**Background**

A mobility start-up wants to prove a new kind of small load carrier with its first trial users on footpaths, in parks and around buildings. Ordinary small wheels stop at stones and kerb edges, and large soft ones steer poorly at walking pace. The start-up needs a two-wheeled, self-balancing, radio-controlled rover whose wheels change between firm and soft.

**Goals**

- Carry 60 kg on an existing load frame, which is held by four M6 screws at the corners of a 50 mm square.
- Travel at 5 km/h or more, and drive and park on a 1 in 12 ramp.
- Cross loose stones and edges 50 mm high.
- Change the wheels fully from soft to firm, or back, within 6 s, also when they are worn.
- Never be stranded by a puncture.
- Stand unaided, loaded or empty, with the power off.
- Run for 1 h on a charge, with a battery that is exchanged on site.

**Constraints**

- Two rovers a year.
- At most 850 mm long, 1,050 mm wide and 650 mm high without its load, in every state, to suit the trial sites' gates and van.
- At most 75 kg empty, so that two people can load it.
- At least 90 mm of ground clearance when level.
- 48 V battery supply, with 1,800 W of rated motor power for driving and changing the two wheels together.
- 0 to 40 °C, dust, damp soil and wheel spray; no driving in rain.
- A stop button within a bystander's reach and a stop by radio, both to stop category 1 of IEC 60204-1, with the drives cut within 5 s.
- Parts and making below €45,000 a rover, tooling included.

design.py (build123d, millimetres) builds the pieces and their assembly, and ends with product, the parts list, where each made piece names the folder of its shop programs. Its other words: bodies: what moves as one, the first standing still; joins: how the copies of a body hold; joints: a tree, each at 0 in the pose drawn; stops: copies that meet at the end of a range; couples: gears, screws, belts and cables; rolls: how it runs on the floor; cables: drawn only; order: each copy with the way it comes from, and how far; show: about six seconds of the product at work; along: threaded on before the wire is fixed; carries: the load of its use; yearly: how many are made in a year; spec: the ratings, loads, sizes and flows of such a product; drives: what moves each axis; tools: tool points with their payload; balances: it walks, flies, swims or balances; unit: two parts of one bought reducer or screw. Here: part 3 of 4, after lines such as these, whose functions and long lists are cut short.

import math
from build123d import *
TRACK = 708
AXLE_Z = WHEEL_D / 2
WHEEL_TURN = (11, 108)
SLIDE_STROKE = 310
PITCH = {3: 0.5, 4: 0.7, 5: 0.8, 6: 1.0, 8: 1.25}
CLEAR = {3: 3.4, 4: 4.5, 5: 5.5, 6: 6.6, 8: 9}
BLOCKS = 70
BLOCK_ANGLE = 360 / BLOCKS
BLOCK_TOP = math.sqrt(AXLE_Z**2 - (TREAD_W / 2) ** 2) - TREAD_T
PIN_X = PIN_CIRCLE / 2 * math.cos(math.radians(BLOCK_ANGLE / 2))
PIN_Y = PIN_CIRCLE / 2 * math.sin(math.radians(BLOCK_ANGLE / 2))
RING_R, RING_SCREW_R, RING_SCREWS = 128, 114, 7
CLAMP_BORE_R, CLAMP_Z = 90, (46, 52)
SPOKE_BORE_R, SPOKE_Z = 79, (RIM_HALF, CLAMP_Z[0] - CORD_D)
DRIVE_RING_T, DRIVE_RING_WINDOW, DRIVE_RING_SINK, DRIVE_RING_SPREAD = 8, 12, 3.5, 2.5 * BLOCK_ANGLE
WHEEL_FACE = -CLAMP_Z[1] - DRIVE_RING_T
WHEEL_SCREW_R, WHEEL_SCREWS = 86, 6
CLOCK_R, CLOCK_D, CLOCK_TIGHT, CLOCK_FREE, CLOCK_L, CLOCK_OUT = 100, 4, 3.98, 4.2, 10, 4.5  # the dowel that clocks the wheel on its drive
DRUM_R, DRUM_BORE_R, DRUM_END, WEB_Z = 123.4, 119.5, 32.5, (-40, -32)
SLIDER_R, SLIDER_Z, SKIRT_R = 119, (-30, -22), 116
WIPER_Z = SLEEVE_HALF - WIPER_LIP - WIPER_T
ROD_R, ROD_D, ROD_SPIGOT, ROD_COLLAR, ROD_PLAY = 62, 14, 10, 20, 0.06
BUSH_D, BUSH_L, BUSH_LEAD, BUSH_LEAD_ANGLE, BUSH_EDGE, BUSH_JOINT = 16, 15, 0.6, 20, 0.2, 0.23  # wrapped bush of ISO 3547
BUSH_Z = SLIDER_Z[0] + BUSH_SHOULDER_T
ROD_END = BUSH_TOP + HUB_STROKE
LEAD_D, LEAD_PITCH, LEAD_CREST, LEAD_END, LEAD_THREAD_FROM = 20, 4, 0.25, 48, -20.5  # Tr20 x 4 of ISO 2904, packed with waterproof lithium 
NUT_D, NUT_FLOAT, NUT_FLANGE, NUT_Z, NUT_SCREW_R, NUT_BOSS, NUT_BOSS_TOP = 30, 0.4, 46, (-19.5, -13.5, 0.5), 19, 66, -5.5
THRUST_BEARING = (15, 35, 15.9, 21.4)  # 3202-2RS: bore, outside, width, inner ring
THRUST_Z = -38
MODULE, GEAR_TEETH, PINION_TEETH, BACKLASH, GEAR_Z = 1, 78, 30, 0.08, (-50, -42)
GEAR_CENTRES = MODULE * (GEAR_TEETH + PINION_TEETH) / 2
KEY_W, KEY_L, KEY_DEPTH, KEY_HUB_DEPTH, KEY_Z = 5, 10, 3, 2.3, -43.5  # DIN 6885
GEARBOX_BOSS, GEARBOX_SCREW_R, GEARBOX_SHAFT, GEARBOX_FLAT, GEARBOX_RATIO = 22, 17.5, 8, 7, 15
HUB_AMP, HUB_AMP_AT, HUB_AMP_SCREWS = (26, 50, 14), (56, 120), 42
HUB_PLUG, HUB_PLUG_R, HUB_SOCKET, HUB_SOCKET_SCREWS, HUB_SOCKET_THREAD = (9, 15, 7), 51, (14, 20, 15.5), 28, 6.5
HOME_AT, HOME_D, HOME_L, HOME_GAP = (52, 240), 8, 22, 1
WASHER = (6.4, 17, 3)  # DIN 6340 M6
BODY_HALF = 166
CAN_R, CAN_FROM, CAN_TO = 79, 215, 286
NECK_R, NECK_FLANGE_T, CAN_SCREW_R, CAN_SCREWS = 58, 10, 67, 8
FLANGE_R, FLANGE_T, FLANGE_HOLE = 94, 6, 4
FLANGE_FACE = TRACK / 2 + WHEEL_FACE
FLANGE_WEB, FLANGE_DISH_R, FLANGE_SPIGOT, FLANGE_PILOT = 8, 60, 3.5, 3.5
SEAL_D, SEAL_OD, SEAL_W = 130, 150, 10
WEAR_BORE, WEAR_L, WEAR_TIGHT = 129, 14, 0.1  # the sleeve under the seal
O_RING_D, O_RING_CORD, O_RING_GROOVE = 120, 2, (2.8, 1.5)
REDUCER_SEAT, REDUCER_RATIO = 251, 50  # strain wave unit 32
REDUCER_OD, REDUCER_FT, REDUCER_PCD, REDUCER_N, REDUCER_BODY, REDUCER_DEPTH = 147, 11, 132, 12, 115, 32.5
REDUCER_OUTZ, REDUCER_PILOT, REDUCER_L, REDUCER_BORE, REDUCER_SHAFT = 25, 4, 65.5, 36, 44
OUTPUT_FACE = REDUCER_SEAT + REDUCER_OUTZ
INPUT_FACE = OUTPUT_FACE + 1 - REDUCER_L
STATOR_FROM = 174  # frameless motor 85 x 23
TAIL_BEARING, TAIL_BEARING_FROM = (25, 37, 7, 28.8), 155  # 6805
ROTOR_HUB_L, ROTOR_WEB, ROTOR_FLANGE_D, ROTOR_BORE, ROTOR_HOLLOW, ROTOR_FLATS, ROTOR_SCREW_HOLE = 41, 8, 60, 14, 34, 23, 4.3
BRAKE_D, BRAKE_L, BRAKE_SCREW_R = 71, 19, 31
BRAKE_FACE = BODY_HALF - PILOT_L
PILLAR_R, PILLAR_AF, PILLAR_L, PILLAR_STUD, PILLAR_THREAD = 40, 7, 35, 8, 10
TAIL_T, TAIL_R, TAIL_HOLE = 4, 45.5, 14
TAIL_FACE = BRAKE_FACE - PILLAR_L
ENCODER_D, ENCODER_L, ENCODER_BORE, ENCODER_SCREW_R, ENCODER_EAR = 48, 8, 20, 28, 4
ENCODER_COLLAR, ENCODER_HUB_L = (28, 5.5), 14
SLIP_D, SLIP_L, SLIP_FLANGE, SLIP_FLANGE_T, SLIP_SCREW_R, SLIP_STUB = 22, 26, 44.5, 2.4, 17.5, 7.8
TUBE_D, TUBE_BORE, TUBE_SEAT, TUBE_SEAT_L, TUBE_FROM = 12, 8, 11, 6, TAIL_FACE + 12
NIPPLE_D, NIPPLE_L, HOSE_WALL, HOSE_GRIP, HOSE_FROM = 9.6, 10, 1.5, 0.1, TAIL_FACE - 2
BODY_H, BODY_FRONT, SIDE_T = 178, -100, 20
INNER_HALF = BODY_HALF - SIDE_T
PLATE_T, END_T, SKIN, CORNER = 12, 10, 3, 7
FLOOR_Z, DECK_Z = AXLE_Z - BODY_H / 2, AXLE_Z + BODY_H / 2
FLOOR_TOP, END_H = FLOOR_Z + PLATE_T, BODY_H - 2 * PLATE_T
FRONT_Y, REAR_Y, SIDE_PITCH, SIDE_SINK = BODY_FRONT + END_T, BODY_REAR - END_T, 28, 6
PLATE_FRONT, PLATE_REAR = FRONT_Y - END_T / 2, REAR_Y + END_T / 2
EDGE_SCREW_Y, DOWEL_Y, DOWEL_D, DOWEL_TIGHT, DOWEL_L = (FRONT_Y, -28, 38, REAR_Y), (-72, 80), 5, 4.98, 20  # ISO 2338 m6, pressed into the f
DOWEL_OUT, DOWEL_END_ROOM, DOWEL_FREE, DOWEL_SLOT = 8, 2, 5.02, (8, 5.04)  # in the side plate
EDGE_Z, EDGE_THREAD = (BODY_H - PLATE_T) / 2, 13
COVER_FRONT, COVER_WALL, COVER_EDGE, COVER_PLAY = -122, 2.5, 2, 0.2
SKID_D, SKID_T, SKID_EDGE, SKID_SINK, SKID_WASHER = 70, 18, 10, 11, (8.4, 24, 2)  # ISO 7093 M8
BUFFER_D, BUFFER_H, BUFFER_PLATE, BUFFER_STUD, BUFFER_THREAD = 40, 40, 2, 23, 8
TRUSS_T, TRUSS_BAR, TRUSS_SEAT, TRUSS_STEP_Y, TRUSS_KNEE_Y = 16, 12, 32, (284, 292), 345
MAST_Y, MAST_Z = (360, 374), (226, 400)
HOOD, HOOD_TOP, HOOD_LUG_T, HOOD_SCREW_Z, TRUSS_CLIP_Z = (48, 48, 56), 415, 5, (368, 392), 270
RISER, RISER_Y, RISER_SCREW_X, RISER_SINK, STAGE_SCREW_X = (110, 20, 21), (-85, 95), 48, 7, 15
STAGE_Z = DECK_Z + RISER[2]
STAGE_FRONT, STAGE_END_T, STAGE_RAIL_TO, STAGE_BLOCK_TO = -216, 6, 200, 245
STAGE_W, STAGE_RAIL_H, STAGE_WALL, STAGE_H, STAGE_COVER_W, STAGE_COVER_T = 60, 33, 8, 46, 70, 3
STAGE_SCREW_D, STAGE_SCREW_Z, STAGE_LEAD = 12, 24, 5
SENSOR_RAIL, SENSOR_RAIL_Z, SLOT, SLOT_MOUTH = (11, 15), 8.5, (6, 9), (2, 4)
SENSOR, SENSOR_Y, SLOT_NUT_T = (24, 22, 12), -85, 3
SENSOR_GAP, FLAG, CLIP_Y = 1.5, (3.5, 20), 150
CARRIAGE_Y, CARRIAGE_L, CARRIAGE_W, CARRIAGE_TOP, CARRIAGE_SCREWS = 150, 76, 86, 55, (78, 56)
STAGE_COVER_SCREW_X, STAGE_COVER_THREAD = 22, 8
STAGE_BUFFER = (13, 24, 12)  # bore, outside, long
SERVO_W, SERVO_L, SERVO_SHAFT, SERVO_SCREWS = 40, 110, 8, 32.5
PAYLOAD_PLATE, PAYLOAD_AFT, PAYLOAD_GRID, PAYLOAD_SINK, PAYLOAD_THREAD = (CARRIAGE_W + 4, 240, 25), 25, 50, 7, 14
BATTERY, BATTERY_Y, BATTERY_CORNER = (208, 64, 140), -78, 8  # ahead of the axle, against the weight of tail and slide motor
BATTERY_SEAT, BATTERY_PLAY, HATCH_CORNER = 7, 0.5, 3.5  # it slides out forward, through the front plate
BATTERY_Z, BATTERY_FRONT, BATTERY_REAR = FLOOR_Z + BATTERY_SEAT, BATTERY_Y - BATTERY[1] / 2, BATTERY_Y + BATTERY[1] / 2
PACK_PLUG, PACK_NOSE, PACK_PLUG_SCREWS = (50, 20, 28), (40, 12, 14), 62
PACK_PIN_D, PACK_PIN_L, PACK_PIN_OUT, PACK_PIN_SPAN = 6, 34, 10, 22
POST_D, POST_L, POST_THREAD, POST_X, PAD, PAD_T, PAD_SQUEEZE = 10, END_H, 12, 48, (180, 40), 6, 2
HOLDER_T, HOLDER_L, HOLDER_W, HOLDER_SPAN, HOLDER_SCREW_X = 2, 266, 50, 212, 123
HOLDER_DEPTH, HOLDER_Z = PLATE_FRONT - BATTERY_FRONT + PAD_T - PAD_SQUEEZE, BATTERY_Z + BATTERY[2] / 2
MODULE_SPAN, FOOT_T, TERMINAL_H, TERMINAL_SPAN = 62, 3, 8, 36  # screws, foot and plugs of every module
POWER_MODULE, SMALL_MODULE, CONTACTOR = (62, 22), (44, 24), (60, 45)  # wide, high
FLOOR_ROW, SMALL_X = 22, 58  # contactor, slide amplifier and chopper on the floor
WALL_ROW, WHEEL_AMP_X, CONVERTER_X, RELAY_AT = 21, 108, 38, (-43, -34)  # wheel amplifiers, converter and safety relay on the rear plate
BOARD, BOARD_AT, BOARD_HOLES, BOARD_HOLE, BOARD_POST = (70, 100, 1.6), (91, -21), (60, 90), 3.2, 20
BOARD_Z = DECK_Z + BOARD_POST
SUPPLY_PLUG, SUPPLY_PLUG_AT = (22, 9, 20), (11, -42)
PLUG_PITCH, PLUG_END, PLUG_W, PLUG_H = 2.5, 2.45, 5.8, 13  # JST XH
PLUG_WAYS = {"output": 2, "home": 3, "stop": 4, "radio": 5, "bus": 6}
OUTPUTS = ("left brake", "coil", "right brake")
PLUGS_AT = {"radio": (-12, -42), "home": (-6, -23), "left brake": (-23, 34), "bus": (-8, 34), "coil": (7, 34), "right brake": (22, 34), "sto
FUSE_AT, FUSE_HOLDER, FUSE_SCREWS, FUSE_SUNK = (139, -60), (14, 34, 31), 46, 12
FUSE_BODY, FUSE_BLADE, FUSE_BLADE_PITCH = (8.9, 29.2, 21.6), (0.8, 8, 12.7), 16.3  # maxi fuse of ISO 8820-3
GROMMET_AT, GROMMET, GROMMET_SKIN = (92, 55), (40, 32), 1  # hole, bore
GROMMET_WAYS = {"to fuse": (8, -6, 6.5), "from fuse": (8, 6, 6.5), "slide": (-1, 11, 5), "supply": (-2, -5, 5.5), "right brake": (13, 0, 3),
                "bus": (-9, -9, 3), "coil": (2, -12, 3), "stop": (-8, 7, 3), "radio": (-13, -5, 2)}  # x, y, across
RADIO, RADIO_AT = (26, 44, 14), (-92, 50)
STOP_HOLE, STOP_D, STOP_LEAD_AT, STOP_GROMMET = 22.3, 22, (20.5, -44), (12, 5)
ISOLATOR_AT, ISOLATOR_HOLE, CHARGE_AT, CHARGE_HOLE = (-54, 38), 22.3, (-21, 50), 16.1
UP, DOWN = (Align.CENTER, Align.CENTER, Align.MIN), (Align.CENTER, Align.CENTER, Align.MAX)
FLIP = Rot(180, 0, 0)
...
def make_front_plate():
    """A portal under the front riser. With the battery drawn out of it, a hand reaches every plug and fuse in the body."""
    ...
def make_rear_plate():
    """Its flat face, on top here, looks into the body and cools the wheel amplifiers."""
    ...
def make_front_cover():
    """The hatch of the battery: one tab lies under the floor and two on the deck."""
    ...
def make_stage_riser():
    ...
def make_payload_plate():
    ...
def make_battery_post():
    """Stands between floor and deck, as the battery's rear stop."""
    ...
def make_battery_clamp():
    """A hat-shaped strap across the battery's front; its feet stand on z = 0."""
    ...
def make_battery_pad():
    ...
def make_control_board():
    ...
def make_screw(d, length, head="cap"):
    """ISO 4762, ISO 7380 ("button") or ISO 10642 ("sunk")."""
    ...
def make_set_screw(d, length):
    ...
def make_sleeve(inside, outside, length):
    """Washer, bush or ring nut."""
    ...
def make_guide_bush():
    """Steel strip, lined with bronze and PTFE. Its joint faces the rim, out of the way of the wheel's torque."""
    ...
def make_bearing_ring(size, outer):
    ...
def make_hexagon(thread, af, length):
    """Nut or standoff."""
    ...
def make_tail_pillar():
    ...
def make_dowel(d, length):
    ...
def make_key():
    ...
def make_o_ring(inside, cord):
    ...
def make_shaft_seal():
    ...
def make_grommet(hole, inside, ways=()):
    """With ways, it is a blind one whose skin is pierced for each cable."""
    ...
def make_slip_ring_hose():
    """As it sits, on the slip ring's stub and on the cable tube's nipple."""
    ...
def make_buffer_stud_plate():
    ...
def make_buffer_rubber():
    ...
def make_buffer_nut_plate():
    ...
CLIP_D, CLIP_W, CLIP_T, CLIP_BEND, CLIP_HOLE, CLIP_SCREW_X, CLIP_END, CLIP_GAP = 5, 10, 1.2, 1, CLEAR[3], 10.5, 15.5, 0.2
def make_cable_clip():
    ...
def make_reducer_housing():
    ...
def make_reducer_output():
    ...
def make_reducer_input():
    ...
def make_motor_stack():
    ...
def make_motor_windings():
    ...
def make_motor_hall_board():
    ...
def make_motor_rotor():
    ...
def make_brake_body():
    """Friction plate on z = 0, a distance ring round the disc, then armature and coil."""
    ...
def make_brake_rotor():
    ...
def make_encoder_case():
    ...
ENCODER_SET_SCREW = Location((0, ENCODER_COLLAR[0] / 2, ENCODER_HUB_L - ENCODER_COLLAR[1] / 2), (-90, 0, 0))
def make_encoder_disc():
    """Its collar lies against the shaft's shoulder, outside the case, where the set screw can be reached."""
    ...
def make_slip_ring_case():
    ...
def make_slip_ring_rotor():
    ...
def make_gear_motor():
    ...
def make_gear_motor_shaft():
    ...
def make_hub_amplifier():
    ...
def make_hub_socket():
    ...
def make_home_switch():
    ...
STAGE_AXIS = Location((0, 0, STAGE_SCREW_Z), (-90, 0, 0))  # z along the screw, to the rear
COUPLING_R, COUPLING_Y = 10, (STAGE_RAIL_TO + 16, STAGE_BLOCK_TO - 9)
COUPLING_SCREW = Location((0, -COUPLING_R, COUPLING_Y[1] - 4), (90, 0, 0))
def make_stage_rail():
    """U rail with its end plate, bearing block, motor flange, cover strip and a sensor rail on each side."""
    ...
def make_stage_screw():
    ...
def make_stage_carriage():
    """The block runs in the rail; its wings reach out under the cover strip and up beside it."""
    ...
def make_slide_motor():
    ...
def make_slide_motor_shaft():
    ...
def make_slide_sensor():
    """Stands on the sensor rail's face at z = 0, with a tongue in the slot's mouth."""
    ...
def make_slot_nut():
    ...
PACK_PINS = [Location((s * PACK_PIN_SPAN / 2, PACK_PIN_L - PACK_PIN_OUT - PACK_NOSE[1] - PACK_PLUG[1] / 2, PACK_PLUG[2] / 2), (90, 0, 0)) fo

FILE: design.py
def make_battery():
    """Its socket lies in its rear face."""
    with BuildPart() as pack:
        with BuildSketch():
            RectangleRounded(*BATTERY[:2], BATTERY_CORNER)
        extrude(amount=BATTERY[2])
        chamfer(pack.faces().filter_by(Axis.Z).edges(), 2)
        with Locations((0, BATTERY[1] / 2, PLATE_T - BATTERY_SEAT + PACK_PLUG[2] / 2)):
            Box(PACK_NOSE[0] + 1, 2 * PACK_NOSE[1] + 1, PACK_NOSE[2] + 1, mode=Mode.SUBTRACT)
        with Locations(*[Pos(0, (BATTERY[1] + PACK_PLUG[1]) / 2, PLATE_T - BATTERY_SEAT) * pin for pin in PACK_PINS]):
            Cylinder(PACK_PIN_D / 2, PACK_PIN_L + 1, align=UP, mode=Mode.SUBTRACT)
    return pack.part


def make_battery_plug():
    with BuildPart() as plug:
        with BuildSketch():
            SlotCenterToCenter(PACK_PLUG_SCREWS, 10)
            with GridLocations(PACK_PLUG_SCREWS, 0, 2, 1):
                Circle(CLEAR[4] / 2, mode=Mode.SUBTRACT)
        extrude(amount=FOOT_T)
        Box(*PACK_PLUG, align=UP)
        with Locations((0, -(PACK_PLUG[1] + PACK_NOSE[1]) / 2, PACK_PLUG[2] / 2)):
            Box(*PACK_NOSE)
        chamfer(plug.edges().group_by(Axis.Y)[0], 2)
        with Locations(*PACK_PINS):
            Cylinder(PACK_PIN_D / 2, PACK_PIN_L, align=UP, mode=Mode.SUBTRACT)
    return plug.part


def make_module(size, fins=0):
    """A case on a foot with two screw holes; a row of keyed plugs runs across its top, front and rear."""
    wide, high = size
    with BuildPart() as module:
        with BuildSketch():
            RectangleRounded(wide, MODULE_SPAN + 9, 3)
            with GridLocations(0, MODULE_SPAN, 1, 2):
                Circle(CLEAR[4] / 2, mode=Mode.SUBTRACT)
        extrude(amount=FOOT_T)
        Box(wide, MODULE_SPAN - 12, high, align=UP)
        with Locations((0, 0, high)):
            with GridLocations(0, TERMINAL_SPAN, 1, 2):
                Box(wide - 4, 12, TERMINAL_H, align=UP)
            with Locations((0, 0, TERMINAL_H / 2)), GridLocations(wide / 3, TERMINAL_SPAN, 2, 2):
                Box(0.6, 12, TERMINAL_H, align=UP, mode=Mode.SUBTRACT)
            with GridLocations(wide / 3, TERMINAL_SPAN + 13, 3, 2):  # latches
                Box(5, 1, TERMINAL_H - 1, align=UP)
            if fins:
                with GridLocations((wide - 8) / (fins - 1), 0, fins, 1):
                    Box(1.5, TERMINAL_SPAN - 20, 6, align=UP)
    return module.part


def make_plug(size):
    """Board socket with its keyed plug in it."""
    with BuildPart() as plug:
        Box(size[0], size[1], 0.55 * size[2], align=UP)
        Box(size[0] - 1.6, size[1] - 1.6, size[2], align=UP)
        with Locations((0, -size[1] / 2 + 0.4, 0)):
            Box(3, 0.8, 0.85 * size[2], align=UP)
    return plug.part


def make_signal_plug(use):
    return make_plug(((PLUG_WAYS[use] - 1) * PLUG_PITCH + 2 * PLUG_END, PLUG_W, PLUG_H))


def make_fuse_holder():
    with BuildPart() as holder:
        with BuildSketch():
            SlotCenterToCenter(FUSE_SCREWS, 10, rotation=90)
            with GridLocations(0, FUSE_SCREWS, 1, 2):
                Circle(CLEAR[4] / 2, mode=Mode.SUBTRACT)
        extrude(amount=FOOT_T)
        Box(*FUSE_HOLDER, align=UP)
        with Locations((0, 0, FUSE_HOLDER[2])):
            Box(FUSE_BODY[0] + 0.4, FUSE_BODY[1] + 0.4, FUSE_SUNK, align=DOWN, mode=Mode.SUBTRACT)
            with GridLocations(0, FUSE_BLADE_PITCH, 1, 2):
                Box(*FUSE_BLADE[:2], FUSE_SUNK + FUSE_BLADE[2] + 1, align=DOWN, mode=Mode.SUBTRACT)
    return holder.part


def make_fuse():
    with BuildPart() as fuse:
        Box(*FUSE_BODY, align=UP)
        chamfer(fuse.edges().group_by(Axis.Z)[-1], 1)
        with GridLocations(0, FUSE_BLADE_PITCH, 1, 2):
            Box(*FUSE_BLADE, align=DOWN)
    return fuse.part


def make_radio():
    with BuildPart() as radio:
        Box(*RADIO, align=UP)
        fillet(radio.edges().filter_by(Axis.Z), 3)
        with Locations((0, RADIO[1] / 2 - 6, RADIO[2])):
            Cylinder(2.5, 40, align=UP)  # aerial
    return radio.part


def make_stop_body():
    with BuildPart() as body:
        Cylinder(14.75, 11, align=UP)
        fillet(body.edges().group_by(Axis.Z)[-1], 1.2)
        Cylinder(STOP_D / 2, 13, align=DOWN)
        with Locations((0, 0, 11)):
            bore(18.3, 6)  # the head's stem slides here
    return body.part


def make_stop_head():
    with BuildPart() as head:
        with Locations((0, 0, 20)):
            Cylinder(20, 19, align=UP)
        fillet(head.edges().group_by(Axis.Z)[-1], 9.5)
        with Locations((0, 0, 10.2)):
            Cylinder(9, 12, align=UP)
    return head.part


def make_stop_contacts():
    with BuildPart() as contacts:
        with Locations((0, 0, -13)):
            Box(29.5, 29.5, 6, align=DOWN)
        with Locations((0, 0, -19)):
            with GridLocations(10, 0, 2, 1):
                Box(9.7, 38, 28, align=DOWN)
    return contacts.part


ISOLATOR = (44, 44, 38)


def make_isolator():
    """Its case lies behind the panel at z = 0; the threaded neck points to -z."""
    with BuildPart() as case:
        Box(*ISOLATOR, align=UP)
        fillet(case.edges().filter_by(Axis.Z), 4)
        Cylinder(STOP_D / 2, 12, align=DOWN)
        Cylinder(3, 20, align=DOWN)  # spindle
    return case.part


def make_isolator_knob():
    with BuildPart() as knob:
        with Locations((0, 0, -12)):
            Cylinder(10, 5, align=DOWN)
            with BuildSketch(Plane.XY.offset(-17)):
                SlotOverall(36, 9)
        extrude(amount=-10)
        with Locations((0, 0, -12)):
            bore(6, 8)
    return knob.part


def make_charge_socket():
    """GX16, three pins: the flange lies behind the panel at z = 0, the thread points to -z."""
    with BuildPart() as shell:
        Cylinder(9.5, 2.5, align=UP)
        Cylinder(8, 7.5, align=UP)
        Cylinder(8, 11.5, align=DOWN)
        with Locations((0, 0, -1)):
            bore(13.2, 10.5)
            with PolarLocations(3.8, 3):
                Cylinder(1, 8.5, align=DOWN)
    return shell.part


# ================================================================ Places

SIDES = [Location(Plane((0, 0, AXLE_Z), x_dir=(0, s, 0), z_dir=(s, 0, 0))) for s in (1, -1)]  # right, left
TURNED = [side * Rot(0, 0, turn) for side, turn in zip(SIDES, WHEEL_TURN)]
WHEELS = [place * Pos(0, 0, TRACK / 2) for place in TURNED]
SIDE_PLATES = [Location(Plane((s * INNER_HALF, 0, AXLE_Z), x_dir=(0, 1, 0), z_dir=(s, 0, 0))) for s in (1, -1)]
ROUND = [Rot(0, 0, (k + 0.5) * BLOCK_ANGLE) for k in range(BLOCKS)]  # each block lies in line with a lane of the spoke rings
GEAR_MOTOR = Pos(GEAR_CENTRES, 0, WEB_Z[1])
PINION = Pos(GEAR_CENTRES, 0) * Rot(0, 0, 90)
HUB_AMP_PLACE = Rot(0, 0, HUB_AMP_AT[1]) * Pos(HUB_AMP_AT[0], 0, WEB_Z[0]) * FLIP
HUB_SOCKET_PLACE = Rot(0, 0, HUB_AMP_AT[1]) * Pos(HUB_PLUG_R, 0, OUTPUT_FACE + FLANGE_WEB)
FRONT = Location((0, FRONT_Y + END_T / 2, AXLE_Z), (90, 0, 0))
REAR = Location((0, PLATE_REAR, AXLE_Z), (90, 0, 0))
STAGE = Pos(0, 0, STAGE_Z)
SERVO = STAGE * STAGE_AXIS * Pos(0, 0, STAGE_BLOCK_TO)
SENSOR_PLACE = STAGE * Location(Plane((STAGE_W / 2 + SENSOR_RAIL[0], SENSOR_Y, SENSOR_RAIL_Z), x_dir=(0, 1, 0), z_dir=(1, 0, 0)))
CLIP_PLACE = SENSOR_PLACE * Pos(CLIP_Y - SENSOR_Y, 0)
CLIP_PLACES = [CLIP_PLACE * Rot(0, 0, -90), *[TRUSS_PLACE * Pos(y, z, TRUSS_T) * Rot(0, 0, turn) for (y, z), turn in zip(TRUSS_CLIP_HOLES, (180, -90))]]
STOP_PLACE = Pos(0, MAST_Y[1] + HOOD[1] / 2, HOOD_TOP)
HOLDER_PLACE = FRONT * Pos(0, HOLDER_Z - AXLE_Z, END_T)
PACK_PLUG_PLACE = Pos(0, BATTERY_REAR + PACK_PLUG[1] / 2, FLOOR_TOP)
BOARD_TOP = BOARD_Z + BOARD[2]
PLUG_PLACES = {name: Pos(*BOARD_AT, BOARD_TOP) * Pos(*point) for name, point in PLUGS_AT.items()}


def each(frames, points, z, flip=False):
    """The same pattern in each frame; flipped, a screw goes in from below."""
    return [frame * place for frame in frames for place in (under(points, z) if flip else [Pos(x, y, z) for x, y in points])]


def on_axis(frames, z, flip=False):
    return each(frames, [(0, 0)], z, flip)


def copies(shape, places):
    return [place * shape for place in places]


if __name__ == "__main__":
    WORLD = [Location()]
    assembly = Compound(children=[
        Pos(0, 0, FLOOR_Z) * make_floor_plate(),  # Floor plate-1
        Pos(0, 0, DECK_Z - PLATE_T) * make_deck_plate(),  # Deck plate-1
        SIDE_PLATES[0] * make_right_side_plate(),  # Right side plate-1
        SIDE_PLATES[1] * make_left_side_plate(),  # Left side plate-1
        FRONT * make_front_plate(),  # Front plate-1
        REAR * make_rear_plate(),  # Rear plate-1
        *copies(make_screw(5, 25), [side * Pos(y, s * z, SIDE_T - SIDE_SINK) for side, s in zip(SIDE_PLATES, (1, -1)) for y, z in SIDE_HOLES]),  # Frame screw
        *copies(make_dowel(DOWEL_D, DOWEL_L), [side * Pos(s * y, -EDGE_Z, INNER_HALF + DOWEL_OUT - DOWEL_L) for side, s in zip(SIDES, (1, -1)) for y in DOWEL_Y]),  # Frame dowel
        FRONT * Pos(0, 0, END_T) * make_front_cover(),  # Front cover-1
        *copies(make_screw(4, 8, "button"), each(WORLD, COVER_TOP_HOLES, DECK_Z + COVER_WALL) + each(WORLD, [COVER_LOW_HOLE], FLOOR_Z - COVER_WALL, True)),  # Cover screw

        TRUSS_PLACE * make_tail_truss(),  # Tail truss-1
        *copies(make_screw(6, 20), each([REAR], TRUSS_WALL_HOLES, END_T)),  # Truss screw
        *copies(make_screw(5, 10, "button"), each(WORLD, TRUSS_FLOOR_HOLES, FLOOR_Z, True)),  # Tray screw
        BUFFER_PLACE * make_buffer_stud_plate(),  # Buffer stud plate-1
        BUFFER_PLACE * make_buffer_rubber(),  # Buffer rubber-1
        BUFFER_PLACE * make_buffer_nut_plate(),  # Buffer nut plate-1
        SKID_PLACE * make_skid(),  # Skid-1
        SKID_PLACE * Pos(0, 0, SKID_SINK) * FLIP * make_sleeve(*SKID_WASHER),  # Skid washer-1
        SKID_PLACE * Pos(0, 0, SKID_SINK - SKID_WASHER[2]) * FLIP * make_screw(8, 16, "button"),  # Skid screw-1
        STOP_PLACE * make_stop_hood(),  # Stop hood-1
        *copies(make_screw(5, 16, "button"), each([TRUSS_PLACE], HOOD_HOLES, TRUSS_T + HOOD_LUG_T)),  # Hood screw

        *copies(make_motor_housing(), on_axis(SIDES, BODY_HALF)),  # Motor housing
        *copies(make_screw(6, 30), each(SIDES, FOOT_HOLES, INNER_HALF, True)),  # Foot screw
        *copies(make_drive_housing(), on_axis(SIDES, CAN_FROM)),  # Drive housing
        *copies(make_screw(6, 20), each(SIDES, CAN_HOLES, CAN_FROM - NECK_FLANGE_T, True)),  # Housing screw
        *copies(make_o_ring(O_RING_D, O_RING_CORD), on_axis(SIDES, CAN_FROM - O_RING_GROOVE[1] / 2)),  # Housing O-ring
        *copies(make_reducer_housing(), on_axis(SIDES, REDUCER_SEAT)),  # Reducer housing
        *copies(make_reducer_output(), on_axis(TURNED, REDUCER_SEAT)),  # Reducer output
        *copies(make_reducer_input(), on_axis(SIDES, REDUCER_SEAT)),  # Reducer input
        *copies(make_screw(5, 20), each(SIDES, REDUCER_HOLES, REDUCER_SEAT + REDUCER_FT)),  # Reducer screw
        *copies(make_shaft_seal(), on_axis(SIDES, CAN_TO, True)),  # Output seal
        *copies(make_output_flange(), on_axis(TURNED, OUTPUT_FACE)),  # Output flange
        *copies(make_sleeve(WEAR_BORE, SEAL_D, WEAR_L), on_axis(TURNED, FLANGE_FACE - FLANGE_T - WEAR_L)),  # Wear sleeve
        *copies(make_screw(5, 14), each(TURNED, OUTPUT_HOLES, OUTPUT_FACE + FLANGE_WEB)),  # Output screw
        *copies(make_cable_tube(), on_axis(TURNED, TUBE_FROM)),  # Cable tube
        *copies(make_slip_ring_hose(), on_axis(TURNED, HOSE_FROM)),  # Slip ring hose
        *copies(make_hub_socket(), [place * HUB_SOCKET_PLACE for place in TURNED]),  # Hub socket
        *copies(make_screw(3, 8), each(TURNED, HUB_SOCKET_HOLES, OUTPUT_FACE + FLANGE_WEB + FOOT_T)),  # Hub socket screw
        *copies(make_motor_stack(), on_axis(SIDES, STATOR_FROM)),  # Motor stator
        *copies(make_motor_windings(), on_axis(SIDES, STATOR_FROM)),  # Motor windings
        *copies(make_motor_hall_board(), on_axis(SIDES, STATOR_FROM)),  # Motor Hall board
        *copies(make_motor_rotor(), on_axis(SIDES, STATOR_FROM)),  # Motor rotor
        *copies(make_rotor_shaft(), on_axis(SIDES, INPUT_FACE)),  # Rotor shaft
        *copies(make_screw(4, 45), each(SIDES, INPUT_HOLES, INPUT_FACE - ROTOR_HUB_L, True)),  # Rotor screw
        *copies(make_bearing_ring(TAIL_BEARING, True), on_axis(SIDES, TAIL_BEARING_FROM)),  # Tail bearing outer ring
        *copies(make_bearing_ring(TAIL_BEARING, False), on_axis(SIDES, TAIL_BEARING_FROM)),  # Tail bearing inner ring
        *copies(make_brake_body(), [side * Pos(0, 0, BRAKE_FACE) * Rot(0, 180, 0) for side in SIDES]),  # Brake body
        *copies(make_brake_rotor(), on_axis(SIDES, BRAKE_FACE, True)),  # Brake rotor
        *copies(make_screw(4, 30), each(SIDES, BRAKE_HOLES, BRAKE_FACE - BRAKE_L, True)),  # Brake screw
        *copies(make_tail_pillar(), each(SIDES, PILLAR_HOLES, BRAKE_FACE, True)),  # Tail pillar
        *copies(make_tail_plate(), on_axis(SIDES, TAIL_FACE - TAIL_T)),  # Tail plate
        *copies(make_screw(4, 12), each(SIDES, PILLAR_HOLES, TAIL_FACE - TAIL_T, True)),  # Tail screw
        *copies(make_encoder_case(), on_axis(SIDES, TAIL_FACE)),  # Encoder case
        *copies(make_encoder_disc(), on_axis(SIDES, TAIL_FACE)),  # Encoder disc
        *copies(make_set_screw(3, 4), [place * ENCODER_SET_SCREW for place in on_axis(SIDES, TAIL_FACE)]),  # Encoder set screw
        *copies(make_screw(3, 8), each(SIDES, ENCODER_HOLES, TAIL_FACE + ENCODER_EAR)),  # Encoder screw
        *copies(make_slip_ring_case(), on_axis(SIDES, TAIL_FACE - TAIL_T)),  # Slip ring case
        *copies(make_slip_ring_rotor(), on_axis(TURNED, TAIL_FACE - TAIL_T)),  # Slip ring rotor
        *copies(make_screw(3, 6), each(SIDES, SLIP_HOLES, TAIL_FACE - TAIL_T - SLIP_FLANGE_T, True)),  # Slip ring screw

        *copies(make_screw(5, 14), each(TURNED, WHEEL_HOLES, FLANGE_FACE - FLANGE_T, True)),  # Wheel screw
        *copies(make_drive_ring(), on_axis(WHEELS, -CLAMP_Z[1], True)),  # Drive ring
        *copies(make_screw(4, 10), each(WHEELS, DRIVE_RING_HOLES, WHEEL_FACE + DRIVE_RING_SINK, True)),  # Drive ring screw
        *copies(make_inner_clamp_ring(), on_axis(WHEELS, 0, True)),  # Inner clamp ring
        *copies(make_dowel(CLOCK_D, CLOCK_L), each([wheel * FLIP for wheel in WHEELS], [CLOCK_AT], CLAMP_Z[1] + CLOCK_OUT - CLOCK_L)),  # Wheel dowel
        *copies(make_outer_clamp_ring(), WHEELS),  # Outer clamp ring
        *copies(make_spoke_ring(), [wheel * way for wheel in WHEELS for way in (FLIP, Location())]),  # Spoke ring
        *copies(make_screw(5, 20, "sunk"), each([wheel * way for wheel in WHEELS for way in (FLIP, Location())], RING_HOLES, CLAMP_Z[1])),  # Ring screw
        *copies(make_hub_cap(), WHEELS),  # Hub cap
        *copies(make_cap_seal(), on_axis(WHEELS, SPOKE_Z[1])),  # Cap seal
        *copies(make_hub_drum(), WHEELS),  # Hub drum
        *copies(make_rim_sleeve(), WHEELS),  # Rim sleeve
        *copies(make_sliding_hub(), WHEELS),  # Sliding hub
        *copies(make_wiper_ring(), on_axis(WHEELS, -WIPER_Z, True)),  # Wiper ring
        *copies(make_skirt_wiper(), on_axis(WHEELS, WIPER_Z)),  # Skirt wiper
        *copies(make_guide_rod(), each(WHEELS, ROD_HOLES, 0)),  # Guide rod
        *copies(make_guide_bush(), [wheel * Pos(x, y, BUSH_Z) * Rot(0, 0, math.degrees(math.atan2(x, -y))) for wheel in WHEELS for x, y in ROD_HOLES]),  # Guide bush
        *copies(make_sleeve(*WASHER), each(WHEELS, ROD_HOLES, ROD_END)),  # Stop washer
        *copies(make_screw(6, 12, "button"), each(WHEELS, ROD_HOLES, ROD_END + WASHER[2])),  # Stop screw
        *copies(make_sleeve(*WASHER), each(WHEELS, ROD_HOLES, WEB_Z[0], True)),  # Rod washer
        *copies(make_screw(6, 12, "button"), each(WHEELS, ROD_HOLES, WEB_Z[0] - WASHER[2], True)),  # Rod screw
        *copies(make_lead_screw(), WHEELS),  # Lead screw
        *copies(make_lead_nut(), WHEELS),  # Lead nut
        *copies(make_screw(4, 14), each(WHEELS, NUT_HOLES, NUT_BOSS_TOP)),  # Nut screw
        *copies(make_thrust_housing(), WHEELS),  # Thrust housing
        *copies(make_screw(4, 10), each(WHEELS, THRUST_HOLES, THRUST_FLANGE_TOP)),  # Thrust screw
        *copies(make_bearing_ring(THRUST_BEARING, True), on_axis(WHEELS, THRUST_Z)),  # Thrust bearing outer ring
        *copies(make_bearing_ring(THRUST_BEARING, False), on_axis(WHEELS, THRUST_Z)),  # Thrust bearing inner ring
        *copies(make_screw_gear(), WHEELS),  # Screw gear
        *copies(make_key(), each(WHEELS, [(JOURNAL_R - KEY_DEPTH, 0)], KEY_Z)),  # Gear key
        *copies(make_sleeve(*WASHER), on_axis(WHEELS, GEAR_Z[0], True)),  # Gear washer
        *copies(make_screw(6, 12, "button"), on_axis(WHEELS, GEAR_Z[0] - WASHER[2], True)),  # Gear screw
        *copies(make_gear_motor(), [wheel * GEAR_MOTOR for wheel in WHEELS]),  # Hub motor
        *copies(make_gear_motor_shaft(), [wheel * PINION * Pos(0, 0, WEB_Z[1]) for wheel in WHEELS]),  # Hub motor shaft
        *copies(make_screw(4, 14, "sunk"), each(WHEELS, GEARBOX_HOLES, WEB_Z[0], True)),  # Hub motor screw
        *copies(make_motor_pinion(), [wheel * PINION for wheel in WHEELS]),  # Motor pinion
        *copies(make_set_screw(4, 6), [wheel * PINION * Location((GEARBOX_FLAT - GEARBOX_SHAFT / 2 + 6, 0, SET_SCREW_Z), (0, 90, 0)) for wheel in WHEELS]),  # Pinion set screw
        *copies(make_hub_amplifier(), [wheel * HUB_AMP_PLACE for wheel in WHEELS]),  # Hub amplifier
        *copies(make_screw(3, 10), each(WHEELS, HUB_AMP_HOLES, WEB_Z[0] - FOOT_T, True)),  # Hub amplifier screw
        *copies(make_home_switch(), each(WHEELS, [polar(*HOME_AT)], SLIDER_Z[0] - HOME_GAP)),  # Hub home switch
        *copies(make_hexagon(HOME_D, 13, 4), each(WHEELS, [polar(*HOME_AT)], WEB_Z[0], True)),  # Switch nut
        *copies(make_honeycomb(), WHEELS),  # Honeycomb
        *copies(make_chain_block(), [wheel * turn for wheel in WHEELS for turn in ROUND]),  # Chain block
        *copies(make_hinge_pin(), [wheel * turn * Pos(PIN_X, PIN_Y) for wheel in WHEELS for turn in ROUND]),  # Hinge pin
        *copies(make_tread_bar(), [wheel * turn * Location((BLOCK_TOP, 0, 0), (0, 90, 0)) for wheel in WHEELS for turn in ROUND]),  # Tread bar

        *copies(make_stage_riser(), [Pos(0, y, DECK_Z) for y in RISER_Y]),  # Stage riser
        *copies(make_screw(6, 25), each(WORLD, RISER_HOLES, STAGE_Z - RISER_SINK)),  # Riser screw
        *copies(make_screw(5, 20), each(WORLD, STAGE_HOLES, DECK_Z + RISER_SINK, True)),  # Stage screw
        STAGE * make_stage_rail(),  # Stage rail-1
        *copies(make_screw(3, 8, "button"), each([STAGE], STAGE_COVER_HOLES, STAGE_H + STAGE_COVER_T)),  # Stage cover screw
        *copies(make_sleeve(*STAGE_BUFFER), [STAGE * STAGE_AXIS * Pos(0, 0, y) for y in (STAGE_FRONT + STAGE_END_T, STAGE_RAIL_TO - STAGE_BUFFER[2])]),  # Stage buffer
        STAGE * STAGE_AXIS * make_stage_screw(),  # Stage ball screw-1
        STAGE * STAGE_AXIS * COUPLING_SCREW * make_set_screw(4, 6),  # Coupling set screw-1
        STAGE * Pos(0, CARRIAGE_Y) * make_stage_carriage(),  # Stage carriage-1
        STAGE * Pos(0, CARRIAGE_Y, CARRIAGE_TOP) * make_payload_plate(),  # Payload plate-1
        *copies(make_screw(4, 25), each([STAGE * Pos(0, CARRIAGE_Y)], corners_of(*CARRIAGE_SCREWS), CARRIAGE_TOP + PAYLOAD_PLATE[2] - PAYLOAD_SINK)),  # Payload screw
        SERVO * make_slide_motor(),  # Slide motor-1
        SERVO * make_slide_motor_shaft(),  # Slide motor shaft-1
        *copies(make_screw(4, 10), each([SERVO], corners_of(SERVO_SCREWS, SERVO_SCREWS), 5)),  # Slide motor screw
        SENSOR_PLACE * make_slide_sensor(),  # Slide home sensor-1

        *copies(make_slot_nut(), on_axis([SENSOR_PLACE, CLIP_PLACE], -SLOT_MOUTH[0])),  # Slot nut
        SENSOR_PLACE * Pos(0, 0, SENSOR[2]) * make_screw(3, 18),  # Sensor screw-1
        *copies(make_cable_clip(), each(CLIP_PLACES, [(-CLIP_SCREW_X, 0)], 0)),  # Cable clip
        *copies(make_screw(3, 8), on_axis(CLIP_PLACES, 2 * CLIP_T + CLIP_GAP)),  # Clip screw

        Pos(0, BATTERY_Y, BATTERY_Z) * make_battery(),  # Battery-1
        PACK_PLUG_PLACE * make_battery_plug(),  # Battery plug-1
        *copies(make_dowel(PACK_PIN_D, PACK_PIN_L), [PACK_PLUG_PLACE * pin for pin in PACK_PINS]),  # Battery contact
        *copies(make_screw(4, 12), each(WORLD, PACK_PLUG_HOLES, FLOOR_TOP + FOOT_T)),  # Battery plug screw
        *copies(make_battery_post(), each(WORLD, POST_HOLES, FLOOR_TOP)),  # Battery post
        *copies(make_screw(5, 20, "button"), each(WORLD, POST_HOLES, FLOOR_Z, True) + each(WORLD, POST_HOLES, DECK_Z)),  # Post screw
        HOLDER_PLACE * make_battery_clamp(),  # Battery clamp-1
        HOLDER_PLACE * Pos(0, 0, HOLDER_DEPTH - PAD_T) * make_battery_pad(),  # Battery pad-1
        *copies(make_screw(5, 12, "button"), each([HOLDER_PLACE], HOLDER_HOLES, HOLDER_T)),  # Clamp screw
        *copies(make_module(POWER_MODULE, 9), [REAR * Pos(s * WHEEL_AMP_X, WALL_ROW, END_T) for s in (1, -1)]),  # Wheel amplifier
        Pos(SMALL_X, FLOOR_ROW, FLOOR_TOP) * make_module(SMALL_MODULE),  # Slide amplifier-1
        Pos(-SMALL_X, FLOOR_ROW, FLOOR_TOP) * make_module(SMALL_MODULE, 7),  # Braking chopper-1
        Pos(0, FLOOR_ROW, FLOOR_TOP) * make_module(CONTACTOR),  # Contactor-1
        REAR * Pos(CONVERTER_X, WALL_ROW, END_T) * make_module(POWER_MODULE, 7),  # Converter-1
        REAR * Pos(*RELAY_AT, END_T) * make_module(SMALL_MODULE),  # Safety relay-1
        *copies(make_screw(4, 12), each(WORLD, MODULE_HOLES, FLOOR_TOP + FOOT_T) + each([REAR], WALL_HOLES, END_T + FOOT_T)),  # Module screw
        Pos(*BOARD_AT, BOARD_Z) * make_control_board(),  # Control board-1
        *copies(make_hexagon(3, 5.5, BOARD_POST), each(WORLD, BOARD_POSTS, DECK_Z)),  # Board standoff
        *copies(make_screw(3, 8), each(WORLD, BOARD_POSTS, DECK_Z - SKIN, True) + each(WORLD, BOARD_POSTS, BOARD_TOP)),  # Board screw
        Pos(*BOARD_AT, BOARD_TOP) * Pos(*SUPPLY_PLUG_AT) * make_plug(SUPPLY_PLUG),  # Supply plug-1
        *copies(make_signal_plug("output"), [PLUG_PLACES[name] for name in OUTPUTS]),  # Output plug
        PLUG_PLACES["home"] * make_signal_plug("home"),  # Home plug-1
        PLUG_PLACES["stop"] * make_signal_plug("stop"),  # Signal plug-1
        PLUG_PLACES["radio"] * make_signal_plug("radio"),  # Radio plug-1
        PLUG_PLACES["bus"] * make_signal_plug("bus"),  # Bus plug-1
        Pos(*FUSE_AT, DECK_Z) * make_fuse_holder(),  # Fuse holder-1
        Pos(*FUSE_AT, DECK_Z + FUSE_HOLDER[2] - FUSE_SUNK) * make_fuse(),  # Main fuse-1
        *copies(make_screw(4, 12), each(WORLD, FUSE_HOLES, DECK_Z + FOOT_T)),  # Fuse holder screw
        Pos(*GROMMET_AT, DECK_Z) * make_grommet(*GROMMET, GROMMET_WAYS.values()),  # Harness grommet-1
        REAR * Pos(*STOP_LEAD_AT, END_T) * make_grommet(*STOP_GROMMET),  # Stop lead grommet-1
        Pos(*RADIO_AT, DECK_Z) * make_radio(),  # Radio receiver-1
        STOP_PLACE * make_stop_body(),  # Stop button body-1
        STOP_PLACE * make_stop_head(),  # Stop button head-1
        STOP_PLACE * make_stop_contacts(),  # Stop button contacts-1
        STOP_PLACE * Pos(0, 0, -SKIN - 6) * make_sleeve(STOP_D, 29, 6),  # Stop button nut-1
        REAR * Pos(*ISOLATOR_AT, END_T) * make_isolator(),  # Isolator-1
        REAR * Pos(*ISOLATOR_AT, END_T) * make_isolator_knob(),  # Isolator knob-1
        REAR * Pos(*ISOLATOR_AT, END_T - SKIN - 4) * make_hexagon(STOP_D, 27, 4),  # Isolator nut-1
        REAR * Pos(*CHARGE_AT, END_T) * make_charge_socket(),  # Charge socket-1
        REAR * Pos(*CHARGE_AT, END_T - SKIN - 2) * make_hexagon(16, 18, 2),  # Charge socket nut-1
    ])

# ================================================================ Product

HANDS = ("right", "left")
OUTWARD = ([1, 0, 0], [-1, 0, 0])
SIDE_PLATE_COPIES = ("Right side plate-1", "Left side plate-1")
ABOVE, BELOW, AHEAD, BEHIND = [0, 0, 1], [0, 0, -1], [0, -1, 0], [0, 1, 0]
BLACK, DARK, BRIGHT, TEAL, RED = "#17181a plastic", "#1b1c1e anodised", "aluminium", "#1d6f8c anodised", "#c23a2c anodised"
ALLOY, HARD_ALLOY, SHEET_ALLOY = "aluminium 6061-T6", "aluminium 7075-T6", "aluminium 5052-H32"


def xyz(v):
    return [round(c, 4) for c in Vector(v)]


def spot(frame, *point):
    return xyz((frame * Pos(*point)).position)


def way(frame, *direction):
    return xyz(Vector(spot(frame, *direction)) - frame.position)


def named(name, *numbers):
    return [f"{name}-{k}" for k in numbers]


def first(name, count):
    return named(name, *range(1, count + 1))


def of(side, name, count=1):
    """The copies of the right (0) or the left (1) side."""
    return named(name, *range(side * count + 1, (side + 1) * count + 1))


def one(side, *names):
    return [f"{name}-{side + 1}" for name in names]


def tapped(d, points, z, depth, pitch=None):
    return [{"male": False, "d": d, "pitch": pitch or PITCH[d], "from": [x, y, z], "to": [x, y, z - depth]} for x, y in points]


def threaded(d, pitch, z, depth):
    return [{"male": True, "d": d, "pitch": pitch, "from": [0, 0, z], "to": [0, 0, z - depth]}]


def made(name, material, finish, **more):
    return {name: {"folder": name.lower().replace(" ", "_"), "material": material, "finish": finish, **more}}


def bought(name, article, material=None, finish=None, grams=None, **more):
    words = {"bought": article, "material": material, "finish": finish, "grams": grams, **more}
    return {name: {word: value for word, value in words.items() if value is not None}}


REDUCER = "strain wave reducer, hollow unit 32, 50 to 1, 76 N m, bore 36, with a pilot 97 x 4 on its output"
MOTOR = "frameless torque motor 85 x 23, bore 51, 48 V 750 W, 2.4 N m at 3000 rpm, Hall sensors"
BRAKE = "spring-applied hollow-shaft brake 3.2 N m, 24 V 10 W, 71 x 19"
ENCODER = "hollow-shaft encoder 16384 counts, 5 V, bore 20 with set screw"
SLIP_RING = "capsule slip ring 22 mm, 6 ways, 5 A"
THRUST_UNIT = "sealed double-row angular contact bearing 3202-2RS, 15 x 35 x 15.9"
HUB_MOTOR = f"flat brushless gear motor 48 V 150 W, planetary gearbox {GEARBOX_RATIO} to 1, 3 N m, Hall sensors"
LINEAR_STAGE = f"covered ball screw stage 60, screw {STAGE_SCREW_D} x {STAGE_LEAD}, stroke {SLIDE_STROKE}"
SLIDE_MOTOR = "servo motor 48 V 100 W, 0.32 N m at 3000 rpm, flange 40, with absolute multiturn encoder and holding brake"
STOP_BUTTON = "latching mushroom stop button 22 mm, head 40, two NC contacts 24 V 3 A"
FUSE = "holder with maxi blade fuse 58 V 70 A"
MAIN_SWITCH = "rotary battery isolator switch 60 V 100 A, panel hole 22"
PACK_CONNECTOR = "floating blind-mate battery plug, two poles of 120 A and two charging pins"
XH_CONNECTOR = {use: f"keyed connector JST XH, {ways} ways, 3 A, socket and plug" for use, ways in PLUG_WAYS.items()}
CHARGE_SOCKET = "round charging socket M16 x 1, three poles, 60 V 7 A"
BUFFER = f"rubber buffer mount {BUFFER_D} x {BUFFER_H} M8, stud {BUFFER_STUD} mm and tapped hole"
THICK_WASHER = "thick clamping washer DIN6340 M6, 17 x 3, tempered steel"
SCREWS = {"ISO4762": {"Frame": "M5x25", "Truss": "M6x20", "Foot": "M6x30", "Housing": "M6x20", "Reducer": "M5x20", "Output": "M5x14", "Rotor": "M4x45",
                      "Brake": "M4x30", "Tail": "M4x12", "Encoder": "M3x8", "Slip ring": "M3x6", "Wheel": "M5x14", "Drive ring": "M4x10", "Nut": "M4x14", "Thrust": "M4x10",
                      "Hub amplifier": "M3x10", "Riser": "M6x25", "Stage": "M5x20", "Payload": "M4x25", "Slide motor": "M4x10", "Module": "M4x12",
                      "Board": "M3x8", "Sensor": "M3x18", "Clip": "M3x8", "Fuse holder": "M4x12", "Hub socket": "M3x8", "Battery plug": "M4x12"},
          "ISO7380": {"Stop": "M6x12", "Rod": "M6x12", "Gear": "M6x12", "Post": "M5x20", "Clamp": "M5x12", "Cover": "M4x8", "Tray": "M5x10", "Hood": "M5x16", "Skid": "M8x16"},
          "ISO10642": {"Hub motor": "M4x14"},
          "ISO4026": {"Pinion set": "M4x6", "Coupling set": "M4x6", "Encoder set": "M3x4"}}

PIECES = {
    **made("Chain block", "PA12", BLACK),
    **made("Tread bar", "rubber", "black rubber"),
    **made("Hinge pin", "stainless steel 304", "stainless steel"),
    **made("Honeycomb", "rubber", "#e3b414 plastic"),
    **made("Rim sleeve", "PA12", BLACK),
    **made("Hub drum", HARD_ALLOY, DARK),
    **made("Sliding hub", HARD_ALLOY, DARK),
    **made("Spoke ring", HARD_ALLOY, DARK),
    **made("Outer clamp ring", ALLOY, TEAL),
    **made("Inner clamp ring", ALLOY, TEAL),
    **made("Drive ring", ALLOY, RED),
    **made("Hub cap", "acetal (POM)", "#f1efe8 plastic"),
    **made("Cap seal", "foam", "black foam"),
    **made("Wiper ring", "felt", "grey felt"),
    **made("Skirt wiper", "felt", "grey felt"),
    **made("Guide rod", "steel C45", "bright steel"),
    **made("Lead screw", "steel C45", "bright steel", threads=threaded(LEAD_D, LEAD_PITCH, LEAD_END, LEAD_END - LEAD_THREAD_FROM)),
    **made("Lead nut", "phosphor bronze", "bronze", threads=tapped(LEAD_D, [(0, 0)], NUT_Z[2], NUT_Z[2] - NUT_Z[0], LEAD_PITCH)),
    **made("Thrust housing", ALLOY, BRIGHT),
    **made("Screw gear", HARD_ALLOY, BRIGHT),
    **made("Motor pinion", "steel C45", "bright steel"),
    **made("Output flange", HARD_ALLOY, BRIGHT),
    **made("Drive housing", ALLOY, BRIGHT),
    **made("Motor housing", ALLOY, BRIGHT),
    **made("Rotor shaft", HARD_ALLOY, BRIGHT),
    **made("Cable tube", HARD_ALLOY, BRIGHT),
    **made("Tail plate", SHEET_ALLOY, BRIGHT),
    **made("Right side plate", ALLOY, BRIGHT),
    **made("Left side plate", ALLOY, BRIGHT),
    **made("Floor plate", ALLOY, BRIGHT),
    **made("Deck plate", ALLOY, BRIGHT),
    **made("Front plate", ALLOY, BRIGHT),
    **made("Rear plate", ALLOY, BRIGHT),
    **made("Front cover", "PA12", BLACK),
    **made("Tail truss", ALLOY, BRIGHT),
    **made("Skid", "acetal (POM)", BLACK),
    **made("Stop hood", "PA12", "#e8c412 plastic"),
    **made("Stage riser", ALLOY, BRIGHT),
    **made("Payload plate", "mild steel S235", "blackened steel"),
    **made("Battery post", ALLOY, BRIGHT),
    **made("Battery clamp", SHEET_ALLOY, BRIGHT),
    **made("Battery pad", "foam", "black foam"),
    **made("Control board", "FR4", "green"),

    **{f"{use} screw": {"bought": f"{standard} {size}"} for standard, sizes in SCREWS.items() for use, size in sizes.items()},
    **{f"{use} washer": {"bought": THICK_WASHER, "material": "steel C45", "finish": "blackened steel", "grams": 4.6} for use in ("Stop", "Rod", "Gear")},
    **bought("Ring screw", "ISO10642 M5x20", finish="stainless steel"),
    **bought("Skid washer", "large washer ISO7093 M8, 24 x 2, stainless", "stainless steel 304", "stainless steel", 6.3),
    **bought("Frame dowel", f"ISO2338 {DOWEL_D}x{DOWEL_L}"),
    **bought("Stage cover screw", "ISO7380 M3x8", finish="stainless steel"),
    **bought("Wheel dowel", f"ISO2338 {CLOCK_D}x{CLOCK_L}"),
    **bought("Housing O-ring", f"ORING {O_RING_D}x{O_RING_CORD}"),
    **bought("Output seal", f"rotary shaft seal {SEAL_D} x {SEAL_OD} x {SEAL_W}, type AS, nbr", "rubber", "black rubber", 55),
    **bought("Wear sleeve", f"shaft wear sleeve {WEAR_BORE} x {SEAL_D} x {WEAR_L}, hardened and plunge-ground", "stainless steel 420", "stainless steel", 22),
    **bought("Slip ring hose", "silicone hose 7 x 10, 24 long", "silicone", "white plastic", 1.3),
    **bought("Buffer stud plate", BUFFER, "zinc steel", "zinc steel", 28, threads=threaded(8, PITCH[8], 0, BUFFER_STUD)),
    **bought("Buffer rubber", BUFFER, "rubber, 55 shore a", "black rubber", 52, flexible=True),
    **bought("Buffer nut plate", BUFFER, "zinc steel", "zinc steel", 22.2, threads=tapped(8, [(0, 0)], BUFFER_H, BUFFER_THREAD)),
    **bought("Reducer housing", REDUCER, "alloy steel", "grey steel", 3060),
    **bought("Reducer output", REDUCER, "bearing steel", "bright steel", 900, threads=tapped(5, OUTPUT_HOLES, REDUCER_OUTZ, 7.5)),
    **bought("Reducer input", REDUCER, "alloy steel", "bright steel", 400, threads=tapped(4, INPUT_HOLES, INPUT_FACE - REDUCER_SEAT, -4.5)),
    **bought("Motor stator", MOTOR, "laminated silicon steel", "steel", 290),
    **bought("Motor windings", MOTOR, "copper, potted", "copper", 170),
    **bought("Motor Hall board", MOTOR, "glass-epoxy board", "green", 3.5),
    **bought("Motor rotor", MOTOR, "steel ring with neodymium magnets", "nickel", 191),
    **bought("Tail bearing outer ring", "BEARING 6805"),
    **bought("Tail bearing inner ring", "BEARING 6805"),
    **bought("Brake body", BRAKE, "mild steel S235", "zinc steel", 340),
    **bought("Brake rotor", BRAKE, "steel hub with linings", "black linings", 55),
    **bought("Tail pillar", "steel hexagon pillar M4 x 35, male and female", "mild steel S235", "zinc steel", 11.5,
             threads=threaded(4, PITCH[4], 0, PILLAR_STUD) + tapped(4, [(0, 0)], PILLAR_L, PILLAR_THREAD)),
    **bought("Encoder case", ENCODER, "PC", "black plastic", 24),
    **bought("Encoder disc", ENCODER, "aluminium", "plain aluminium", 13, threads=[
        {"male": False, "d": 3, "pitch": PITCH[3], "from": spot(ENCODER_SET_SCREW, 0, 0, 0), "to": spot(ENCODER_SET_SCREW, 0, 0, (ENCODER_BORE - ENCODER_COLLAR[0]) / 2)}]),
    **bought("Slip ring case", SLIP_RING, "PC", "black plastic", 18),
    **bought("Slip ring rotor", SLIP_RING, "PC", "black plastic", 4),
    **bought("Guide bush", f"wrapped composite bush {ROD_D} x {BUSH_D} x {BUSH_L}", "mild steel strip with sintered bronze and PTFE lining", "tin-plated steel", 5.3),
    **bought("Thrust bearing outer ring", THRUST_UNIT, "bearing steel", "bright steel", 49),
    **bought("Thrust bearing inner ring", THRUST_UNIT, "bearing steel", "bright steel", 22),
    **bought("Gear key", f"parallel key DIN6885 A {KEY_W} x {KEY_W} x {KEY_L}, steel C45", "steel C45", "bright steel", 1.8),
    **bought("Hub motor", HUB_MOTOR, "steel", "grey steel", 420, threads=tapped(4, GEARBOX_FACE_HOLES, 0, -8)),
    **bought("Hub motor shaft", HUB_MOTOR, "steel", "bright steel", 14),
    **bought("Hub amplifier", "potted brushless servo amplifier 48 V 5 A, peak 7 A, CAN, with 24 V 50 mA sensor supply and blind-mate plug", "aluminium", "black paint", 32),
    **bought("Hub socket", "floating blind-mate socket, 4 ways, 60 V 10 A", "PA6", "black plastic", 7),
    **bought("Hub home switch", "inductive proximity switch M8 x 1, 24 V, 2 mm on all metals", "stainless steel 303", "stainless steel", 9, threads=threaded(HOME_D, 1, 0, HOME_L)),
    **bought("Switch nut", "ISO4035 M8x1"),
    **bought("Stage rail", LINEAR_STAGE, "steel", "blackened steel", 2500, threads=tapped(5, STAGE_HOLES, 0, -STAGE_WALL)
             + tapped(3, STAGE_COVER_HOLES, STAGE_H + STAGE_COVER_T, STAGE_COVER_THREAD + 1) + [
        {"male": False, "d": 4, "pitch": PITCH[4], "from": [x, STAGE_BLOCK_TO, STAGE_SCREW_Z + z], "to": [x, STAGE_BLOCK_TO - 7, STAGE_SCREW_Z + z]}
        for x, z in corners_of(SERVO_SCREWS, SERVO_SCREWS)]),
    **bought("Stage ball screw", LINEAR_STAGE, "bearing steel", "bright steel", 400, threads=[
        {"male": False, "d": 4, "pitch": PITCH[4], "from": spot(COUPLING_SCREW, 0, 0, 0), "to": spot(COUPLING_SCREW, 0, 0, SERVO_SHAFT / 2 - COUPLING_R)}]),
    **bought("Stage carriage", LINEAR_STAGE, "steel", "blackened steel", 550, threads=tapped(4, corners_of(*CARRIAGE_SCREWS), CARRIAGE_TOP, 9)),
    **bought("Stage buffer", LINEAR_STAGE, "rubber", "black rubber", 4.5),
    **bought("Slide motor", SLIDE_MOTOR, "aluminium", "black paint", 650),
    **bought("Slide motor shaft", SLIDE_MOTOR, "steel", "bright steel", 18),
    **bought("Slide home sensor", "inductive sensor for a stage's rail, 24 V, 4 mm", "PC", "black plastic", 8),
    **bought("Slot nut", "M3 nut for the stage's sensor rail", "steel", "zinc steel", 2.2, threads=tapped(3, [(0, 0)], 0, SLOT_NUT_T)),
    **bought("Cable clip", f"nylon P-clip {CLIP_D} mm, {CLIP_W} wide, M3, black", "pa6", "black plastic", 0.6, flexible=True),
    **bought("Battery", "lithium battery pack 48 V 15 Ah, 60 A, 120 A peak, with protection board, thermistor and fused one-way charge port", "lithium cells", "dark grey plastic", 3400),
    **bought("Battery plug", PACK_CONNECTOR, "PA6-GF30", "black plastic", 38),
    **bought("Battery contact", PACK_CONNECTOR, "copper, silver plated", "nickel", 8.5),
    **bought("Wheel amplifier", "brushless servo amplifier 48 V 25 A, peak 50 A, CAN", "aluminium", "black paint", 170),
    **bought("Slide amplifier", "brushless servo amplifier 48 V 5 A, peak 15 A, CAN, with brake output", "aluminium", "black paint", 80),
    **bought("Braking chopper", "shunt regulator 56 V 25 A with its resistor", "aluminium", "plain aluminium", 150),
    **bought("Contactor", "contactor 48 V 100 A, coil 24 V 4 W, with precharge, minus bar and two 7.5 A fuses", "PA6-GF30", "grey plastic", 300),
    **bought("Converter", "DC converter 48 V to 24 V, 5 A, with fused output and a capacitor buffer for 5 s", "aluminium", "plain aluminium", 190),
    **bought("Safety relay", "two-channel safety relay 24 V, 3 A, with an instant contact and one that opens after 4 s", "PA6", "yellow plastic", 110),
    **bought("Board standoff", "brass board pillar M3 x 20, tapped through", "brass", "brass", 3.5,
             threads=tapped(3, [(0, 0)], 0, -BOARD_POST / 2) + tapped(3, [(0, 0)], BOARD_POST, BOARD_POST / 2)),
    **bought("Supply plug", "keyed power connector, 5 ways at 3.96, 10 A, socket and plug", "PA6", "red plastic", 5),
    **bought("Output plug", XH_CONNECTOR["output"], "PA6", "white plastic", 0.6),
    **bought("Home plug", XH_CONNECTOR["home"], "PA6", "white plastic", 0.8),
    **bought("Signal plug", XH_CONNECTOR["stop"], "PA6", "white plastic", 1),
    **bought("Radio plug", XH_CONNECTOR["radio"], "PA6", "white plastic", 1.2),
    **bought("Bus plug", XH_CONNECTOR["bus"], "PA6", "white plastic", 1.4),
    **bought("Fuse holder", FUSE, "PA6", "white plastic", 26),
    **bought("Main fuse", FUSE, "PA6", "red plastic", 6),
    **bought("Harness grommet", "blind rubber grommet for a 40 mm hole, 40 x 32, 3 mm panel, pierced for its cables", "rubber", "black rubber", 7, flexible=True),
    **bought("Stop lead grommet", "rubber grommet for a 12 mm hole, 12 x 5, 3 mm panel", "rubber", "black rubber", 1, flexible=True),
    **bought("Radio receiver", "radio control receiver 2.4 GHz, 5 V, with fail-safe stop contact and adhesive pad", "ABS", "black plastic", 15),
    **bought("Stop button body", STOP_BUTTON, "pa6", "black plastic", 14, threads=threaded(STOP_D, 1.5, -0.5, 12.5)),
    **bought("Stop button head", STOP_BUTTON, "pa6", "red plastic", 14),
    **bought("Stop button contacts", STOP_BUTTON, "pa6", "grey plastic", 28),
    **bought("Stop button nut", STOP_BUTTON, "pa6", "grey plastic", 4, threads=tapped(STOP_D, [(0, 0)], 6, 6, 1.5)),
    **bought("Isolator", MAIN_SWITCH, "PA6-GF30", "black plastic", 110, threads=threaded(STOP_D, 1.5, 0, 12)),
    **bought("Isolator knob", MAIN_SWITCH, "PA6-GF30", "red plastic", 8),
    **bought("Isolator nut", MAIN_SWITCH, "PA6-GF30", "black plastic", 2, threads=tapped(STOP_D, [(0, 0)], 4, 4, 1.5)),
    **bought("Charge socket", CHARGE_SOCKET, "zinc alloy, nickel plated", "nickel", 12, threads=threaded(16, 1, 0, 11.5)),
    **bought("Charge socket nut", CHARGE_SOCKET, "brass, nickel plated", "nickel", 1.4, threads=tapped(16, [(0, 0)], 2, 2, 1)),
}


# ---- What moves, and what holds it together

def side_bodies(s):
    hand, rings, screws = HANDS[s], of(s, "Spoke ring", 2), of(s, "Ring screw", 2 * RING_SCREWS)
    counted = {"Output screw": REDUCER_N, "Wheel screw": WHEEL_SCREWS, "Drive ring screw": 2 * RING_SCREWS, "Guide rod": 3, "Stop washer": 3, "Stop screw": 3,
               "Rod washer": 3, "Rod screw": 3, "Thrust screw": 4, "Hub motor screw": 4, "Hub amplifier screw": 2, "Hub socket screw": 2}
    return {
        f"{hand} wheel": one(s, "Output flange", "Reducer output", "Cable tube", "Slip ring rotor", "Drive ring", "Inner clamp ring", "Hub drum", "Thrust housing",
                             "Hub motor", "Hub amplifier", "Hub home switch", "Switch nut", "Thrust bearing outer ring", "Wear sleeve", "Slip ring hose", "Hub socket", "Wheel dowel")
                         + rings[:1] + screws[:RING_SCREWS] + [copy for name, count in counted.items() for copy in of(s, name, count)],
        f"{hand} rim": one(s, "Rim sleeve", "Honeycomb", "Wiper ring", "Skirt wiper") + [copy for name in ("Chain block", "Hinge pin", "Tread bar") for copy in of(s, name, BLOCKS)],
        f"{hand} rotor": one(s, "Rotor shaft", "Reducer input", "Motor rotor", "Tail bearing inner ring", "Brake rotor", "Encoder disc", "Encoder set screw") + of(s, "Rotor screw", 6),
        f"{hand} sliding hub": one(s, "Sliding hub", "Lead nut", "Cap seal", "Outer clamp ring", "Hub cap") + rings[1:] + screws[RING_SCREWS:]
                               + of(s, "Guide bush", 3) + of(s, "Nut screw", 4),
        f"{hand} lead screw": one(s, "Lead screw", "Screw gear", "Gear key", "Gear washer", "Gear screw", "Thrust bearing inner ring"),
        f"{hand} pinion": one(s, "Motor pinion", "Hub motor shaft", "Pinion set screw"),
    }


def side_joins(s):
    pairs = [("Motor stator", "Motor housing", "glue"), ("Motor rotor", "Rotor shaft", "glue"), ("Wear sleeve", "Output flange", "press"), ("Wheel dowel", "Inner clamp ring", "press"),
             ("Slip ring hose", "Slip ring rotor", "press"), ("Slip ring hose", "Cable tube", "press"), ("Cable tube", "Output flange", "press"), ("Output seal", "Drive housing", "press"),
             ("Tail bearing outer ring", "Motor housing", "glue"), ("Tail bearing inner ring", "Rotor shaft", "press"), ("Honeycomb", "Rim sleeve", "glue")]
    joins = [[*one(s, a, b), how] for a, b, how in pairs]
    joins += [[*one(s, "Hub cap"), of(s, "Spoke ring", 2)[1], "snap"], [*one(s, "Cap seal"), of(s, "Spoke ring", 2)[1], "glue"]]
    joins += [[bush, *one(s, "Sliding hub"), "press"] for bush in of(s, "Guide bush", 3)]
    joins += [[dowel, "Floor plate-1", "press"] for dowel in of(s, "Frame dowel", 2)]
    for block, pin, tread in zip(*[of(s, name, BLOCKS) for name in ("Chain block", "Hinge pin", "Tread bar")]):
        joins += [[block, *one(s, "Honeycomb"), "glue"], [pin, block, "press"], [tread, block, "glue"]]
    return joins
